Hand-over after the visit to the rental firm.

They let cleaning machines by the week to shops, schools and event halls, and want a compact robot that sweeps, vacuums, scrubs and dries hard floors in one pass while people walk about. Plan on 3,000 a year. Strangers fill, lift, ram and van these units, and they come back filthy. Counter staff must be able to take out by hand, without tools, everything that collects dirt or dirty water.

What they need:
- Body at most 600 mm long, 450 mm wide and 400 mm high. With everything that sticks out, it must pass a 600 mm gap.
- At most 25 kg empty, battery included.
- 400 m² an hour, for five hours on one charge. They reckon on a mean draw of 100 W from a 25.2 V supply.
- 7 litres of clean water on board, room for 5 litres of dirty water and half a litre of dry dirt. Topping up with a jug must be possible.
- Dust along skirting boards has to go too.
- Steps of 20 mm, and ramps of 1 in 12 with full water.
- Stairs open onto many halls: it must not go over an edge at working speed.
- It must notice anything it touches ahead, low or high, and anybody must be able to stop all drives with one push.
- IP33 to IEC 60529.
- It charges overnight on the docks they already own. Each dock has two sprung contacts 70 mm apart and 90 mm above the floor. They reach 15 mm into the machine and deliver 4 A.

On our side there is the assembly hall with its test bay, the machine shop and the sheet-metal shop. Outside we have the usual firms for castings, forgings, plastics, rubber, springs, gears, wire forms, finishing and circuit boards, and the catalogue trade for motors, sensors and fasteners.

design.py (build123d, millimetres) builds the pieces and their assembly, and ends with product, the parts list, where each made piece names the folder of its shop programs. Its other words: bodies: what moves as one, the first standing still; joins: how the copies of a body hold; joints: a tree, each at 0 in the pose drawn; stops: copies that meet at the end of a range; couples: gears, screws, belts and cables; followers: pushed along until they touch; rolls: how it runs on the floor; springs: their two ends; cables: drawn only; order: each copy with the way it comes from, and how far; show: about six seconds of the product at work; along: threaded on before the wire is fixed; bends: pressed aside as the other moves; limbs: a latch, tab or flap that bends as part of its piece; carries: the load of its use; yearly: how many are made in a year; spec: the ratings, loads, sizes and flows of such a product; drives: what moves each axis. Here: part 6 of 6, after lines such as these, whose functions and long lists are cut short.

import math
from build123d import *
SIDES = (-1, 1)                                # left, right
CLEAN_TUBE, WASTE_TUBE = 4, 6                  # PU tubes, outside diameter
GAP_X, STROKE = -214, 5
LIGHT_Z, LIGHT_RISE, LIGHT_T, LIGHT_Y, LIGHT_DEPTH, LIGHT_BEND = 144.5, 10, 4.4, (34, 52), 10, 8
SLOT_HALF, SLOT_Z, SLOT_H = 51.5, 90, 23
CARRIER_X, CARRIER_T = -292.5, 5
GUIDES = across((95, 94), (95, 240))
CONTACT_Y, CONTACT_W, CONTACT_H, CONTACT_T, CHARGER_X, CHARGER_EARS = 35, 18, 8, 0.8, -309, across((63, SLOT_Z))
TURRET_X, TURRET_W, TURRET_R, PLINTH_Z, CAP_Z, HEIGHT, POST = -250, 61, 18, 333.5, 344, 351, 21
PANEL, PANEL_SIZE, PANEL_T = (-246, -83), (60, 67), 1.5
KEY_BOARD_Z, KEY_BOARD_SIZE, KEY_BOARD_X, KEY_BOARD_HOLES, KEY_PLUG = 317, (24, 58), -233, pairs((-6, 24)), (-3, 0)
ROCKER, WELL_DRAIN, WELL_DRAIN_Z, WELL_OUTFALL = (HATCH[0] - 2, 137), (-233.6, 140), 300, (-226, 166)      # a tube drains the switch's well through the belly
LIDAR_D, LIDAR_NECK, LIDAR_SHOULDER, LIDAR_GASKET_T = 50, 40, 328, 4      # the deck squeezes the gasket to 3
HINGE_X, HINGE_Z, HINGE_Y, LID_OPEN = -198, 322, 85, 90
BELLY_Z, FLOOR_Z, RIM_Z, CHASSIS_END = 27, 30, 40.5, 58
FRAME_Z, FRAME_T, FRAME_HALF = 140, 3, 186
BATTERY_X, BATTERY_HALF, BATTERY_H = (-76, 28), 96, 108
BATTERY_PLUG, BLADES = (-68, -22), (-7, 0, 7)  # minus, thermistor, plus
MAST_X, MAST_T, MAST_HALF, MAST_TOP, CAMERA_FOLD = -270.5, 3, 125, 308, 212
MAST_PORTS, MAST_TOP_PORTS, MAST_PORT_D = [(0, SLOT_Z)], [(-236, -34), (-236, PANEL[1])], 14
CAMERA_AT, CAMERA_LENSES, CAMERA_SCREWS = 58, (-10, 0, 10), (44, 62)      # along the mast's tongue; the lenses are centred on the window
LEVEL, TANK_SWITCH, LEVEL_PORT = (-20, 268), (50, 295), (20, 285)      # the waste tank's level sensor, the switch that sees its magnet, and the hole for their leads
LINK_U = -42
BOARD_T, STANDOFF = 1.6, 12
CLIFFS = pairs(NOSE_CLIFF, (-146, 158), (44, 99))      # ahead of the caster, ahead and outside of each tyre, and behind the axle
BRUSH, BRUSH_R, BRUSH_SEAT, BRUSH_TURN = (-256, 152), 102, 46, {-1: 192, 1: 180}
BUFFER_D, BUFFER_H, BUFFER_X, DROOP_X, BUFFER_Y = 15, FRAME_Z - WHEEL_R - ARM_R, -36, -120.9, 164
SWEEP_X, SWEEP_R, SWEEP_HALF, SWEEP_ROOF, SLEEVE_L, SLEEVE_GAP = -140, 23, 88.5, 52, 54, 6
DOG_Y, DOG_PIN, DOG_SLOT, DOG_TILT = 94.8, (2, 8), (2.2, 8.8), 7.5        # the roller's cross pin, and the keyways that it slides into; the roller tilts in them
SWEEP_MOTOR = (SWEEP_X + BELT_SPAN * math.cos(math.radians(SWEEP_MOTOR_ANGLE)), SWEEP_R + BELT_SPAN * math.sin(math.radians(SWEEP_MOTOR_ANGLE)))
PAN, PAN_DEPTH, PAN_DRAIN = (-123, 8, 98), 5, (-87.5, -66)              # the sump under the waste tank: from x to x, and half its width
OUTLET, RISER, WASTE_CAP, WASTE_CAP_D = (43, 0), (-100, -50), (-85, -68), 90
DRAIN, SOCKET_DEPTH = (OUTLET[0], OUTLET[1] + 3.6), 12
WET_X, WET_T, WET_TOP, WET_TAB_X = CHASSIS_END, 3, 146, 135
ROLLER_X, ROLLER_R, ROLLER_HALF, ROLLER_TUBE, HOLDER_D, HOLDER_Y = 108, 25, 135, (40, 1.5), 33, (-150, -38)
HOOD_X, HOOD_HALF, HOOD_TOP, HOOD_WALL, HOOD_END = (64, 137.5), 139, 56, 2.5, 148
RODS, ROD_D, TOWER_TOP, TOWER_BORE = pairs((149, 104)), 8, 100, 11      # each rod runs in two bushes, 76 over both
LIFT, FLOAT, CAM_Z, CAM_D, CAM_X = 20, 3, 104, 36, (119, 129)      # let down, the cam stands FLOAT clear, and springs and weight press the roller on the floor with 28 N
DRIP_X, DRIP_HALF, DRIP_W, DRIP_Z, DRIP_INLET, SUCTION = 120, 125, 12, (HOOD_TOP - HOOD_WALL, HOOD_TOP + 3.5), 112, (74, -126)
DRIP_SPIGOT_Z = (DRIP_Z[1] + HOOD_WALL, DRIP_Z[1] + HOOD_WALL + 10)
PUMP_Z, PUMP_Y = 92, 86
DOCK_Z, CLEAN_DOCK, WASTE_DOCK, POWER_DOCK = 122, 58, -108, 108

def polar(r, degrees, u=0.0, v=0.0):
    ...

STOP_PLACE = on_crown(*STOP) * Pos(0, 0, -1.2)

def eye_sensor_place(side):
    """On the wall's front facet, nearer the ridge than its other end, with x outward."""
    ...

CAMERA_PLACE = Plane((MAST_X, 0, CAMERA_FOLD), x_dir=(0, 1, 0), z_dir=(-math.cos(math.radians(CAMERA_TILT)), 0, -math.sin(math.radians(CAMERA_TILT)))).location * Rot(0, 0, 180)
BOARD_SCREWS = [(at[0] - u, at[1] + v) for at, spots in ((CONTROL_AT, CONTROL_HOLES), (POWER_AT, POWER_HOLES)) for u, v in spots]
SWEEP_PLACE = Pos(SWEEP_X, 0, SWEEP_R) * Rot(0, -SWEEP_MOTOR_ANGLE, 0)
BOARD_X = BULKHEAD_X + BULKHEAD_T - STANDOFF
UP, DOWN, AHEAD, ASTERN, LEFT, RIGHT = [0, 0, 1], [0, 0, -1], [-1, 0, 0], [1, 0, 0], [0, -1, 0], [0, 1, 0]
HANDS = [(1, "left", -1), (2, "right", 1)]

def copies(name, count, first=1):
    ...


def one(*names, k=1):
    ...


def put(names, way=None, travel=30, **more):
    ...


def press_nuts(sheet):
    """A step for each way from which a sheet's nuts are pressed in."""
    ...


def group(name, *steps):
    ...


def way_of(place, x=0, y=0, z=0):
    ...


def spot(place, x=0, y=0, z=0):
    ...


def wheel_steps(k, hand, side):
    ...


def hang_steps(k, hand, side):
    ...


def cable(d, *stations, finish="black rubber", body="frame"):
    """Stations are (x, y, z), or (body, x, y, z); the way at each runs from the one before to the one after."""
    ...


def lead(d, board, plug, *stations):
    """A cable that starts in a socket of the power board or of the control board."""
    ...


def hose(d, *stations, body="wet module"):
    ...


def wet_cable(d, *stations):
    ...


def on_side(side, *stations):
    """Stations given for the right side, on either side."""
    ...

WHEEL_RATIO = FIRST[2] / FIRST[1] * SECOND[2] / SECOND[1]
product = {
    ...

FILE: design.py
    # The controller ramps the wheels at 0.6 m/s2, so that the caster stays down with a full tank; the tail roller catches the rest.
    # Going ahead it brakes at 1 m/s2, and keeps to 0.25 m/s unless the depth camera sees clear floor. Backwards it brakes at 0.6 m/s2, and always keeps to 0.2 m/s.
    "drives": [
        *({"joint": f"{hand} wheel", "by": one("Wheel motor", "Wheel rotor", k=k), "rated": 1.5, "peak": 5.5, "speed": round(3000 * 6 / WHEEL_RATIO)} for k, hand, side in HANDS),
        *({"joint": f"{hand} brush", "by": one("Brush motor", "Brush shaft", k=k), "rated": 0.2, "peak": 0.5, "speed": 900} for k, hand, side in HANDS),
        {"joint": "sweep roller", "by": one("Sweep motor", "Sweep rotor"), "rated": 0.2, "peak": 0.5, "speed": 6000},
        {"joint": "wet roller", "by": one("Roller motor", "Roller shaft"), "rated": 0.8, "peak": 2, "speed": 1800},
        {"joint": "lift cam", "by": one("Lift motor", "Lift shaft"), "rated": 1, "peak": 2, "speed": 90},
        {"joint": "fan", "by": one("Fan", "Fan impeller"), "rated": 0.02, "peak": 0.04, "speed": 108000},
        {"joint": "lidar", "by": one("Lidar", "Lidar head"), "rated": 0.003, "peak": 0.006, "speed": 3600},
    ],
    "rolls": {"along": AHEAD, "wheels": [["left wheel", "Tyre-1"], ["right wheel", "Tyre-2"], ["caster wheel", "Caster wheel-1"]]},
    "springs": [
        *({"copy": f"Bumper spring-{k}", "from": ["bumper", [CARRIER_X + CARRIER_T, y, z]], "to": ["frame", [MAST_X - 1.5, y, z]]} for k, (y, z) in enumerate(GUIDES, 1)),
        *({"copy": f"Arm spring-{k}", "from": [f"{hand} arm", [BUFFER_X, side * BUFFER_Y, FRAME_Z - BUFFER_H]], "to": ["frame", [BUFFER_X, side * BUFFER_Y, FRAME_Z]]} for k, hand, side in HANDS),
        *({"copy": f"Lift spring-{k}", "from": ["wet lift", [x, y, TOWER_TOP]], "to": ["wet module", [x, y, WET_TOP - WET_T]]} for k, (x, y) in enumerate(RODS, 1)),
    ],
    # Rails: battery 25.2 V 24 Ah -> 30 A plugs -> 25 A fuse -> current shunt -> fused rail, 10 A running and 22 A with both wheels at their peak.
    #   The charging contacts feed it through a 5 A fuse, a switch and a diode; the controller reads their voltage, the current and the pack's thermistor.
    #   System rail, 1.2 A: 3 A fuse and main switch. 5 V, 1.5 A: step-down converter on the power board. 3.3 V, 0.1 A: regulator on the control board.
    #   Drive rail 25.2 V, 9 A, 21 A peak: two 30 A relays in series, each coil behind one of the stop switch's two contacts and a switch of the controller's, which is off until the start key is pressed,
    #   at power-on and after each stop. A small relay, behind the second contact too, charges the rail through a thermistor across the second relay. Before each start the controller closes
    #   one side at a time, and a live rail shows it a welded contact. When the first relay drops out, its back contact lays a resistor across the rail, and the wheel motors brake into it.
    # On the drive rail, each behind its own fuse: wheel motors (1.9 A, 7 A peak), sweep motor (1.3 A) and fan (2 A), with their own drivers and Hall encoders, each by its own lead;
    #   brush motors (0.3 A) on low-side switches with current sensing; through the dock lead the roller motor (1.5 A, own driver and encoder), both pumps (low-side switches),
    #   the lift motor (bridge, 0.3 A, with its encoder) and its two limit switches.
    # On the system rail: navigation computer (0.6 A), which feeds and reads the lidar and the depth camera.
    # On 5 V, from the control board: six cliff, two corner, four bumper sensors, the level sensor and the tank switch (without the waste tank neither pump runs), LED strip, speaker, key board; a serial lead to the computer, and the link to the power board.
    # The boards' sockets are filled before the front goes in. The leads of mast, bumper and deck have loops, and are plugged with the front standing just ahead of the chassis.
    # For service the deck comes off by one screw, and the front, with its bumper on, by the hinges' and the mast's screws: that lays fuse and plugs open.
    "cables": [
        lead(7, "power", "battery", (-236, -96, 124), (-234, -126, 120), (-214, -143, 119), (-197, -143, 119), (-170, -142.5, 121), (-142, -142.3, 123.5), (-126, -140, 125), (-114, -122, 127), (-116, -52, 127), (-102, -25, 128), (BATTERY_X[0] - 8, BATTERY_PLUG[1], 128)),
        lead(2.5, "power", "thermistor", (-231, -74, 113), (-231, -120, 113), (-214, -137.5, 114), (-197, -137.5, 114), (-184, -142, 114.5), (-170, -142.3, 115), (-142, -142, 118), (-124, -140, 119.5), (-109, -120, 124),
             (-110.5, -54, 127), (-100, -30.5, 127), (BATTERY_X[0] - 8, BATTERY_PLUG[1] - 5, 127)),
        *(lead(5, "power", f"{hand} wheel", *on_side(side, (-235, 80, 82), (-232, 124, 101), (-214, 141, 106), (-197, 141, 106), (-172, 142.7, 109), (-138, 142.7, 114), (f"{hand} arm", -121, 137, 117), (f"{hand} arm", -108, 121, 110)))
          for k, hand, side in HANDS),
        lead(4, "power", "fan", (-233, -52, 73), (-236, -118, 88), (-217, -146, 104), (-197, -147.5, 106), (-185, -148, 96), (-186, -151, 72), (-183, -143, 57), (-173.9, -130.9, 55)),
        # The sweep motor's lead has a loop, for the head's travel and so that the module can be let down to unplug it.
        lead(4, "power", "sweep", (-233, 52, 73), (-236, 118, 88), (-217, 146, 104), (-197, 147.5, 106), (-172, 141, 101), (-138, 133, 104), (-124, 116, 113), (-121, 84, 116), (-121, 20, 116), (-117, -12, 116), (-103, -21, 116), (-90, -10, 116),
             (-89, 20, 114), ("sweep head", -95, 41, 99), ("sweep head", SWEEP_MOTOR[0], 45, SWEEP_MOTOR[1] + 18)),
        lead(6, "power", "dock", (-238, 97, 124), (-235, 126, 121), (-214, 143, 118), (-197, 143, 118), (-160, 140, 122), (-120, 128, 126), (-80, 110, 123), (-40, POWER_DOCK, DOCK_Z), (WET_X - 16, POWER_DOCK, DOCK_Z)),
        *(lead(3, "power", f"{hand} brush", *on_side(side, (-229, 28, 70), (-242, 84, 76), (-246, 126, 102), (-254, 146, 106), (*BRUSH, BRUSH_SEAT + 48))) for k, hand, side in HANDS),
        *(lead(3, "power", "charger", (-236, -66, 99 + 2 * side), (-244, -18, 96 + 2 * side), (-262, 3 * side, SLOT_Z), (-276, 3 * side, SLOT_Z), (-290, 22 * side, SLOT_Z), (CHARGER_X + 7, 26.4 * side, SLOT_Z)) for side in SIDES),
        lead(4, "power", "main switch", (-234, -44, 192), (-236, 20, 208), (-238, 100, 206), (-242, 140, 176), (-246, 166, 200), (-244, 142, 256), (*ROCKER, MAST_TOP - 14.5)),
        lead(4, "power", "stop", (-229, -8, 194), (-234, 24, 216), (-246, 84, 216), (-250, 116, 232), (-248, 100, 256), (-249, 68, 264), spot(STOP_PLACE, z=-42)),
        lead(4, "power", "computer", (-234, 92, 164), (-250, 94, 158), (-257, 78, 155), (-257, 60, 155)),
        lead(5, "power", "link", (-234, -LINK_U, 195), (BOARD_X - BOARD_T - 11, -LINK_U, 207), (BOARD_X - BOARD_T, -LINK_U, 207)),
        *(cord for k, hand, side in HANDS for cord in (
            lead(2.5, "control", f"{hand} nose cliff", *on_side(side, (-232, 64, 206), (-244, 84, 172), (-250, 78, 104), (-257, 52, 72), (-269, 43, 58), (-282, 50, 53), (-286, 58, FLOOR_Z + 12))),
            lead(2.5, "control", f"{hand} side cliff", *on_side(side, (-230, 72, 222), (-226, 118, 176), (-217, 150, 124), (-206, 151, 114), (-197, 151, 114), (-184, 152, 108), (-175, 153, 90), (-173, 153.5, 64), (-165, 156, 53), (-151, 158, 50), (*CLIFFS[3], FLOOR_Z + 12))),
            lead(2.5, "control", f"{hand} rear cliff", *on_side(side, (-233, 74, 232), (-229, 118, 180), (-217, 148, 128), (-206, 148, 121), (-197, 148, 121), (-176, 143, 130), (-134, 142.5, 133), (-112, 126, 135), (-78, 106, 134), (-30, 103, 133),
                                                              (14, 102.8, 114), (40, 100, 76), (*CLIFFS[5], FLOOR_Z + 12))),
            lead(3, "control", f"{hand} corner", *on_side(side, (-232, 82, 228), (-242, 110, 196), (-258, 158, 132)), spot(eye_sensor_place(side), -4.5, 0, 24)),
            lead(2.5, "control", f"{hand} low bumper", *on_side(side, (-234, 84, 208), (-250, 118, 160), (-260, 131, 104), (-270, 132, 88), (-276, 126, 84), (-276, 116, 84))),
            lead(2.5, "control", f"{hand} high bumper", *on_side(side, (-234, 84, 256), (-252, 122, 262), (-268, 132, 257), (-276, 126, 254), (-276, 116, 254))))),
        lead(2.5, "control", "light", (-229, -42, 198), (-230, -96, 186), (-238, -140, 206), (-240, -166, 188), (-238, -160, 160), ("bumper", -236, -174, 146), ("bumper", -236, -185.8, LIGHT_Z)),
        lead(2.5, "control", "speaker", (-229, 52, 266), (-224, 98, 256), (-209, 123, 226), (-205, 131, 214.3)),
        lead(2.5, "control", "level", (-229, 8, 274), (-222, 17, 283), (-208, LEVEL_PORT[0] - 1, LEVEL_PORT[1] - 1.5), (-197, LEVEL_PORT[0] - 1, LEVEL_PORT[1] - 1.5), (-189, 14, 280), (-189, 5, 271), (-189, LEVEL[0] + 14, LEVEL[1])),
        lead(2.5, "control", "tank", (-232, -16, 276), (-230, 8, 286), (-220, 19, 287), (-208, LEVEL_PORT[0] + 1, LEVEL_PORT[1] + 1.5), (-197, LEVEL_PORT[0] + 1, LEVEL_PORT[1] + 1.5), (-190, 27, 291), (-190, TANK_SWITCH[0] - 14, TANK_SWITCH[1])),
        lead(3, "control", "keys", (-232, -50, 272), (-240, -100, 270), (-246, -120, 282), (-240, -102, 290), (-236, -85, 294), (-236, PANEL[1], 304), (KEY_BOARD_X + KEY_PLUG[0], PANEL[1], KEY_BOARD_Z)),
        lead(3, "control", "computer", (-238, -18, 258), (-250, -40, 238), (-257, -44, 205)),
        cable(3, (-257, -30, 205), (-254, -30, 230), (-242, -33, 276), (*MAST_TOP_PORTS[0], 298), (*MAST_TOP_PORTS[0], 310), (-238, -31, 318), (*polar(LIDAR_D / 2, -64, TURRET_X), 319)),
        cable(3, (-257, 0, 205), (-258, 0, 240), (-266, 0, 281), (-279, 0, 295), (-292, 0, 298), (-299, 0, 293), spot(CAMERA_PLACE, 0, CAMERA_AT + 21, 5.5)),
        wet_cable(4, (72, 112, 119), (88, 114, 121), (118, 104, 127), (143, 82, 122), (163, 60, 98), (172, 20, 78), (171, -60, 76), (163, -116, 76), ("wet lift", 134, -143, 66), ("wet lift", 114, -166, 48), ("wet lift", ROLLER_X, -160, 34), ("wet lift", ROLLER_X, -141, ROLLER_R + 7)),
        wet_cable(3, (72, 116, 125), (90, 117, 128), (124, 96, 134), (147, 58, 122), (148, 30, 106), (148, 15, CAM_Z)),
        *(wet_cable(2.5, (72, 108, z0), (90, 107, z0 + 1), (108, 90, z0 + 6), (124, 62, z + 3), (127, 43, z)) for z0, z in ((121, 113.5), (125, 134.5))),
        wet_cable(3, (72, 120, 119), (82, 123, 117), (86, 130, 106), (77, 126, 94), (73.5, PUMP_Y + 28, PUMP_Z)),
        wet_cable(3, (72, 100, 125), (82, 97, 128), (84, 72, 136), (76, 20, 134), (73, -30, 116), (73.5, -46, 96), (73.5, 28 - PUMP_Y, PUMP_Z)),
        # Clean water: tank valve, self-closing coupling, dosing pump, drip channel. Dirty water: trough, strainer, recovery pump, coupling, riser, two duckbills. Then the drains of the tray's sump and of the deck's well.
        # These are PU tubes, pushed into the bought parts' ports and the deck's socket, and bonded into the sockets of tray and hood
        hose(CLEAN_TUBE, (*DRAIN, FRAME_Z - 2), (42, 7, 127), (40, 20, DOCK_Z), (WET_X - 19, CLEAN_DOCK - 14, DOCK_Z), body="frame"),
        hose(CLEAN_TUBE, (74, CLEAN_DOCK, DOCK_Z), (98, 57, DOCK_Z), (112, 58, 108), (104, 63, 94), (92.5, PUMP_Y - 22, PUMP_Z)),
        # The two tubes to the hood lie in wide loops, so that they bend on more than 3.5 diameters over the whole lift
        hose(CLEAN_TUBE, (92.5, PUMP_Y - 10, PUMP_Z), (97, PUMP_Y - 10, PUMP_Z), (107, 75, 95), (119, 77, 102), (128, 85, 108), (132, 98, 107), (128, 109, 99), ("wet lift", 122, DRIP_INLET, 86),
             ("wet lift", DRIP_X, DRIP_INLET, 76), ("wet lift", DRIP_X, DRIP_INLET, DRIP_SPIGOT_Z[1])),
        hose(WASTE_TUBE, ("wet lift", *SUCTION, HOOD_TOP + 14), ("wet lift", *SUCTION, 75), ("wet lift", 75, -129, 91), (81, -135, 111), (93, -139, 127), (113, -137, 134), (129, -127, 125), (128, -116, 109), (113, -109, 96),
             (97, -PUMP_Y - 22, PUMP_Z), (92.5, -PUMP_Y - 22, PUMP_Z)),
        hose(WASTE_TUBE, (92.5, -PUMP_Y - 10, PUMP_Z), (108, -95, 94), (124, -88, 110), (122, -96, 129), (102, -108, 129), (87, -108, 123), (74, WASTE_DOCK, DOCK_Z)),
        hose(WASTE_TUBE, (WET_X - 18, WASTE_DOCK, DOCK_Z), (-20, WASTE_DOCK, DOCK_Z), (-72, -107.5, 114), (-97, -88, 104), (-100, -61, 108), (-100, -51, 124), (*RISER, FRAME_Z - 6), body="frame"),
        hose(WASTE_TUBE, (*PAN_DRAIN, FRAME_Z - 2), (*PAN_DRAIN, BELLY_Z), body="frame"),
        hose(WASTE_TUBE, (*WELL_DRAIN, WELL_DRAIN_Z), (*WELL_DRAIN, 288), (-230, 150, 260), (-226, 168, 200), (-226, 170, 100), (*WELL_OUTFALL, 50), (*WELL_OUTFALL, BELLY_Z), body="frame"),
    ],
    "order": [
        *(step for hand in HANDS for step in wheel_steps(*hand)),
        group("running gear", put(["Frame plate-1"]), *press_nuts("Frame plate"), put([*copies("Pivot ear", 4), "Battery plug-1"], DOWN), put(copies("Ear screw", 8), DOWN, 70), put(copies("Battery plug screw", 2), UP),
              put(copies("Rubber buffer", 2), DOWN), put(copies("Buffer screw", 2), UP),
              put(copies("Arm spring", 2), DOWN), put(["Battery pad-1"], DOWN), put(one("Coupling socket", "Elbow socket", "Dock socket"), AHEAD), put(copies("Socket screw", 2), AHEAD),
              *(step for hand in HANDS for step in hang_steps(*hand))),
        group("paddle roller", put(["Sweep shaft-1"]), put(["Sweep sleeve-2"], LEFT, 140), put(["Sweep sleeve-1"], LEFT, 80), put(["Sweep sleeve-3"], RIGHT, 90),
              put(one("Sweep bearing inner", "Sweep bearing outer"), LEFT), put(["Dog pin-1"], way_of(SWEEP_PLACE, z=1))),
        group("spindle", put(["Drive spindle-1"]), *(put(one("Spindle bearing inner", "Spindle bearing outer", k=k), RIGHT) for k in (1, 2)), put(["Spindle spacer-1"], RIGHT), put(["Roller pulley-1"], RIGHT),
              put(["Pulley screw-1"], way_of(SWEEP_PLACE, x=1))),
        group("guard", put(["Sweep guard-1"]), put(one("Front skirt", "Rear skirt"), DOWN), put(copies("Guard wire", 2), DOWN)),
        group("motor bracket", put(["Sweep bracket-1"]), *press_nuts("Sweep bracket")),
        group("hanger", put(["Sweep hanger-1"]), put(["Throat gasket-1"], UP), put(["Throat boot-1"], DOWN, 60)),
        # The belt is slipped over both pulleys, and tensioned at the motor's slots
        group("sweep module", put(["Sweep housing-1"]), put(copies("Guard insert", 4), DOWN), put(["@motor bracket"], UP, 60), put(copies("Bracket screw", 2), DOWN), put(one("Sweep motor", "Sweep rotor"), LEFT, 220),
              put(copies("Sweep motor screw", 2), RIGHT), put(["Motor pulley-1"], RIGHT), put(["@spindle"], DOWN), put(["Sweep belt-1"], in_place="wound"), put(["Drive cap-1"], DOWN), put(copies("Cap screw", 2), DOWN),
              put(["@paddle roller"], turn={"at": [SWEEP_X, DOG_Y, SWEEP_R], "axis": ASTERN, "angle": DOG_TILT}, path=[[0, -12, 0], [0, 0, -50]]), put(["@guard"], DOWN), put(copies("Guard screw", 4), DOWN),
              put(["@hanger"], UP, 70), put(["Head pin-1"], LEFT), put(["Head pin-2"], RIGHT), put(copies("Head clip", 2), DOWN, 40)),
        *(group(f"{hand} brush", put(one("Side brush", k=k)), put(copies("Bristle tuft", 3, 3 * k - 2), UP)) for k, hand, side in HANDS),
        group("board wall", put(["Bulkhead-1"]), *press_nuts("Bulkhead"), put([*copies("Standoff", len(BOARD_SCREWS)), *copies("Speaker nut", 2)], ASTERN), put([*copies("Grommet", 2), "Sensor grommet-1"], AHEAD),
              put(one("Control board", "Power board", "Speaker"), AHEAD), put([*copies("Board screw", len(BOARD_SCREWS)), *copies("Speaker screw", 2)], AHEAD)),
        group("bumper", put(["Upper bumper-1"]), put(one("Camera bezel", "Camera window"), AHEAD), put(["Light guide-1"], DOWN), put(["LED strip-1"], DOWN), put(["Bumper carrier-1"], ASTERN, 90), put(copies("Bumper screw", 4), ASTERN, 90),
              put(["Lower bumper-1"], AHEAD, 120), put(copies("Bumper screw", 4, 5), ASTERN, 90), put(["Bumper strip-1"], AHEAD, 120)),
        group("charger", put(["Charging block-1"]), put(copies("Charging contact", 2), AHEAD)),
        group("front", put(["Mast-1"]), *press_nuts("Mast"), put(["Mast grommet-1"], AHEAD), put([*copies("Mast grommet", 2, 2), *one("Drip strip", "Stud socket")], UP), put(one("Lidar", "Lidar head"), UP), put(copies("Lidar screw", 3), DOWN),
              put(["Lidar gasket-1"], UP), put(["Depth camera-1"], way_of(CAMERA_PLACE, z=1)), put(copies("Camera screw", 2), way_of(CAMERA_PLACE, z=-1), 80),
              put(["@charger"], AHEAD), put([*copies("Bumper switch", 4), *copies("Guide bush", 4)], AHEAD), put([*copies("Charger screw", 2), *copies("Switch screw", 4)], AHEAD, 50),
              put(["Navigation computer-1"], ASTERN, 80), put(copies("Computer screw", 4), ASTERN, 80), put(copies("Bumper spring", 4), AHEAD, 60), put(["@bumper"], AHEAD, 120), put(copies("Guide pin", 4), ASTERN, 80)),
        group("roller drive", put(["Motor holder-1"]), put(one("Roller motor", "Roller shaft"), LEFT, 140), put(copies("Roller motor screw", 2), RIGHT)),
        group("idler end", put(["Idler hub-1"]), put(["Roller pin-1"], RIGHT)),
        group("wet roller", put(["Roller tube-1"]), put(["Drive hub-1"], LEFT, 130), put(["@idler end"], RIGHT), put(["Roller pile-1"], RIGHT, 280), put(["Roller bush-1"], LEFT), put(["Lip seal-1"], LEFT),
              put(["@roller drive"], LEFT, 130), put(one("Roller bearing inner", "Roller bearing outer"), RIGHT)),
        group("cradle", put(["Wet cradle-1"]), put(["Wiper-1"], ASTERN)),
        group("wet carrier", put(["Wet hood-1"]), put(one("Tower bush", "Float bush"), UP, 50), put([*one("Tower bush", "Float bush", k=2), *copies("Cradle insert", 2)], DOWN), put(["Drip cover-1"], DOWN, 50), put(["@wet roller"], DOWN, 50),
              put(["Holder pin-1"], ASTERN, 80), put(["Scraper-1"], DOWN), put([*copies("Scraper screw", 2), "Strainer-1"], DOWN), put(["@cradle"], DOWN, 40), put(copies("Cradle screw", 2), DOWN)),
        group("tail", put(["Rear shell-1"]), put(["Tail roller-1"], AHEAD, 130)),

        group("wet module", put(["Wet frame-1"]), *press_nuts("Wet frame"), put(one("Clean plug", "Waste plug", "Dock plug", "Left latch", "Right latch", "Dosing pump", "Recovery pump"), ASTERN, 130), put(copies("Dock pin", 2), AHEAD),
              put([*copies("Dock pin screw, thread lock", 2), *copies("Latch screw", 2), *copies("Plug screw", 2), *copies("Pump screw", 4)], ASTERN, 110),
              put(one("Lift motor", "Lift shaft"), ASTERN, 50), put(copies("Lift motor screw", 4), AHEAD, 110), put(["Lift cam-1"], path=[[-14, 0, 0], [0, 0, -120]]), put(["Cam clip-1"], DOWN, 120),
              put(["Support roller-1"], RIGHT), put(["Support roller-2"], LEFT), put(["Support pin-1"], RIGHT), put(["Support pin-2"], LEFT),
              put(["Support nut-1"], LEFT), put(["Support nut-2"], RIGHT), put(copies("Guide rod", 2), DOWN, 140), put(copies("Rod screw, thread lock", 2), UP), put(copies("Lift spring", 2), DOWN, 140), put(["@wet carrier"], DOWN, 110),
              put(["Lift yoke-1"], path=[[0, 65, 0], [0, 0, 6], [90, 0, 0]]), put(copies("Yoke screw", 2), UP, 110), put(copies("Limit switch", 2), RIGHT, 160), put(copies("Limit screw", 2), AHEAD, 110),
              put(["@tail"], ASTERN, 140), put(copies("Rear screw", 4), AHEAD)),
        group("dust box", put(["Dust box-1"]), put(["Dust filter-1"], UP, 80), put(["Dust lid-1"], UP)),
        group("clean tank", put(["Clean tank-1"]), put(["Clean tank top-1"], UP, 40), put(["Tank valve-1"], DOWN, 40), put(["O-ring-1"], DOWN), put(one("Filler cap", "Tank handle"), UP), put(copies("Handle screw", 2), UP)),
        group("tray", put(["Tank tray-1"]), put(["Riser nipple-1"], UP, 40), put(["O-ring-2"], UP)),
        group("waste top", put(["Tank magnet-1"]), put(["Waste tank top-1"], UP)),
        group("waste tank", put(["Waste tank-1"]), put(["Duckbill valve-1"], UP, 40), put(["Foot valve-1"], DOWN, 45), put(["@waste top"], UP, 40), put(["Waste cap-1", "Tank handle-2"], UP), put(copies("Handle screw", 2, 3), UP)),
        group("lid", put(["Lid-1"]), *(put(one("Hinge base", "Hinge leaf", k=k), DOWN) for k in (1, 2)), put(copies("Lid screw", 8), DOWN), put(["Fill flap-1"], UP)),
        group("deck", put(["Deck-1"]), put(copies("Turret post", 4), UP), put(["Turret guard-1"], UP), put(one("Turret cap", "Stop ring", "Main switch"), UP, 40), put(one("Stop switch", "Stop button"), way_of(STOP_PLACE, z=1), 50),
              put(["Stop nut-1"], way_of(STOP_PLACE, z=-1), 40), put(["Key board-1"], DOWN), put([*copies("Key board screw", 2), "Deck stud-1"], DOWN)),
        group("panel", put(["Control panel-1"]), put(["Keypad-1"], DOWN)),
        put(["Chassis-1"]), put(one("Caster socket", "Caster fork", "Caster wheel"), DOWN, 70), put(copies("Caster screw", 2), UP, 80),
        *(put(one("Brush motor", "Brush shaft", k=k), UP, 120) for k in (1, 2)), put(copies("Brush motor screw", 4), DOWN),
        put([*copies("Cliff sensor", len(CLIFFS)), *copies("Corner sensor", 2), *copies("Rubber buffer", 2, 3), "Fan mount-1"], UP, 120), put(["Corner window-1"], [-0.6, -0.8, 0], 40), put(["Corner window-2"], [-0.6, 0.8, 0], 40),
        put(one("Fan", "Fan impeller"), UP, 120), put(["Fan gasket-1"], UP, 80), put([*copies("Cliff screw", len(CLIFFS)), *copies("Buffer screw", 2, 3), "Fan screw-1"], DOWN),
        put(["@sweep module"], DOWN, 80), put(copies("Sweep screw", 2), DOWN), put(["@running gear"], UP, 160), put(copies("Frame screw", 4), UP),
        put(["@board wall"], UP, 130), put(copies("Bulkhead screw", 4), DOWN), put(["@front"], path=[[0, 0, 25], [-150, 0, 0]]), put(copies("Mast screw", 4), DOWN),
        put(["Exhaust duct-1"], LEFT, 50), put(["Left shell-1"], LEFT, 40), put(["Right shell-1"], RIGHT, 40), put(copies("Shell screw", 4), UP, 60), put(copies("Shell foot screw", 2), UP, 150),
        put(["@tray"], UP, 200), put(copies("Tray screw", 6), UP, 40), put(one("Level sensor", "Tank switch"), ASTERN), put(["Battery-1"], DOWN, 130), put(["Battery cover-1"], DOWN), put(copies("Cover screw", 4), DOWN),
        put(["@wet module"], ASTERN, 170), put(["@left brush", "@right brush"], DOWN), put(copies("Brush screw", 2), DOWN), put(["@dust box"], UP, 240), put(["@clean tank"], UP, 180), put(["@waste tank"], UP, 180),
        put(["@lid"], UP, 50), put(copies("Hinge screw", 4), UP), put(["@deck"], UP, 70), put(["Deck screw-1"], UP), put(["@panel"], UP), put(["Deck hatch-1"], UP),
    ],
    "show": [
        {"move": {"lift cam": 180, "lidar": 360}, "seconds": 0.8},
        {"move": {"roll": 250, "left brush": 720, "right brush": 720, "sweep roller": 1440, "fan": 3600, "lidar": 1440}, "seconds": 1.8, "steady": True},
        {"move": {"lift cam": 0, "left brush": 1080, "right brush": 1080, "sweep roller": 2160, "wet roller": 360, "lidar": 1800}, "seconds": 0.8, "steady": True},
        {"move": {"roll": 550, "left brush": 1800, "right brush": 1800, "sweep roller": 3600, "wet roller": 1440, "fan": 7200, "lidar": 2880}, "seconds": 1.8, "steady": True},
        {"move": {"bumper": STROKE, "sweep head": 12}, "seconds": 0.3}, {"move": {"bumper": 0, "sweep head": 0, "lid": LID_OPEN}, "seconds": 1},
    ],
    "carries": [{"on": ["Clean tank-1"], "newtons": 70}, {"on": ["Waste tank-1"], "newtons": 50}],
    # The watts are the mean of a standard run: computer, sensors and relays 22, wheels 20, wet roller 16, pumps 5, sweep roller and brushes 15, fan at two thirds of its speed 22.
    # Five hours take 83 % of the pack's 605 Wh. With the fan at full speed and the motors at half their ratings it draws 150 W, and runs 3.6 hours to a reserve of a tenth.
    "spec": {"size": [None, None, HEIGHT], "grams": 22000, "volts": 25.2, "watts": 100, "run_hours": 5, "ip": 33},
}
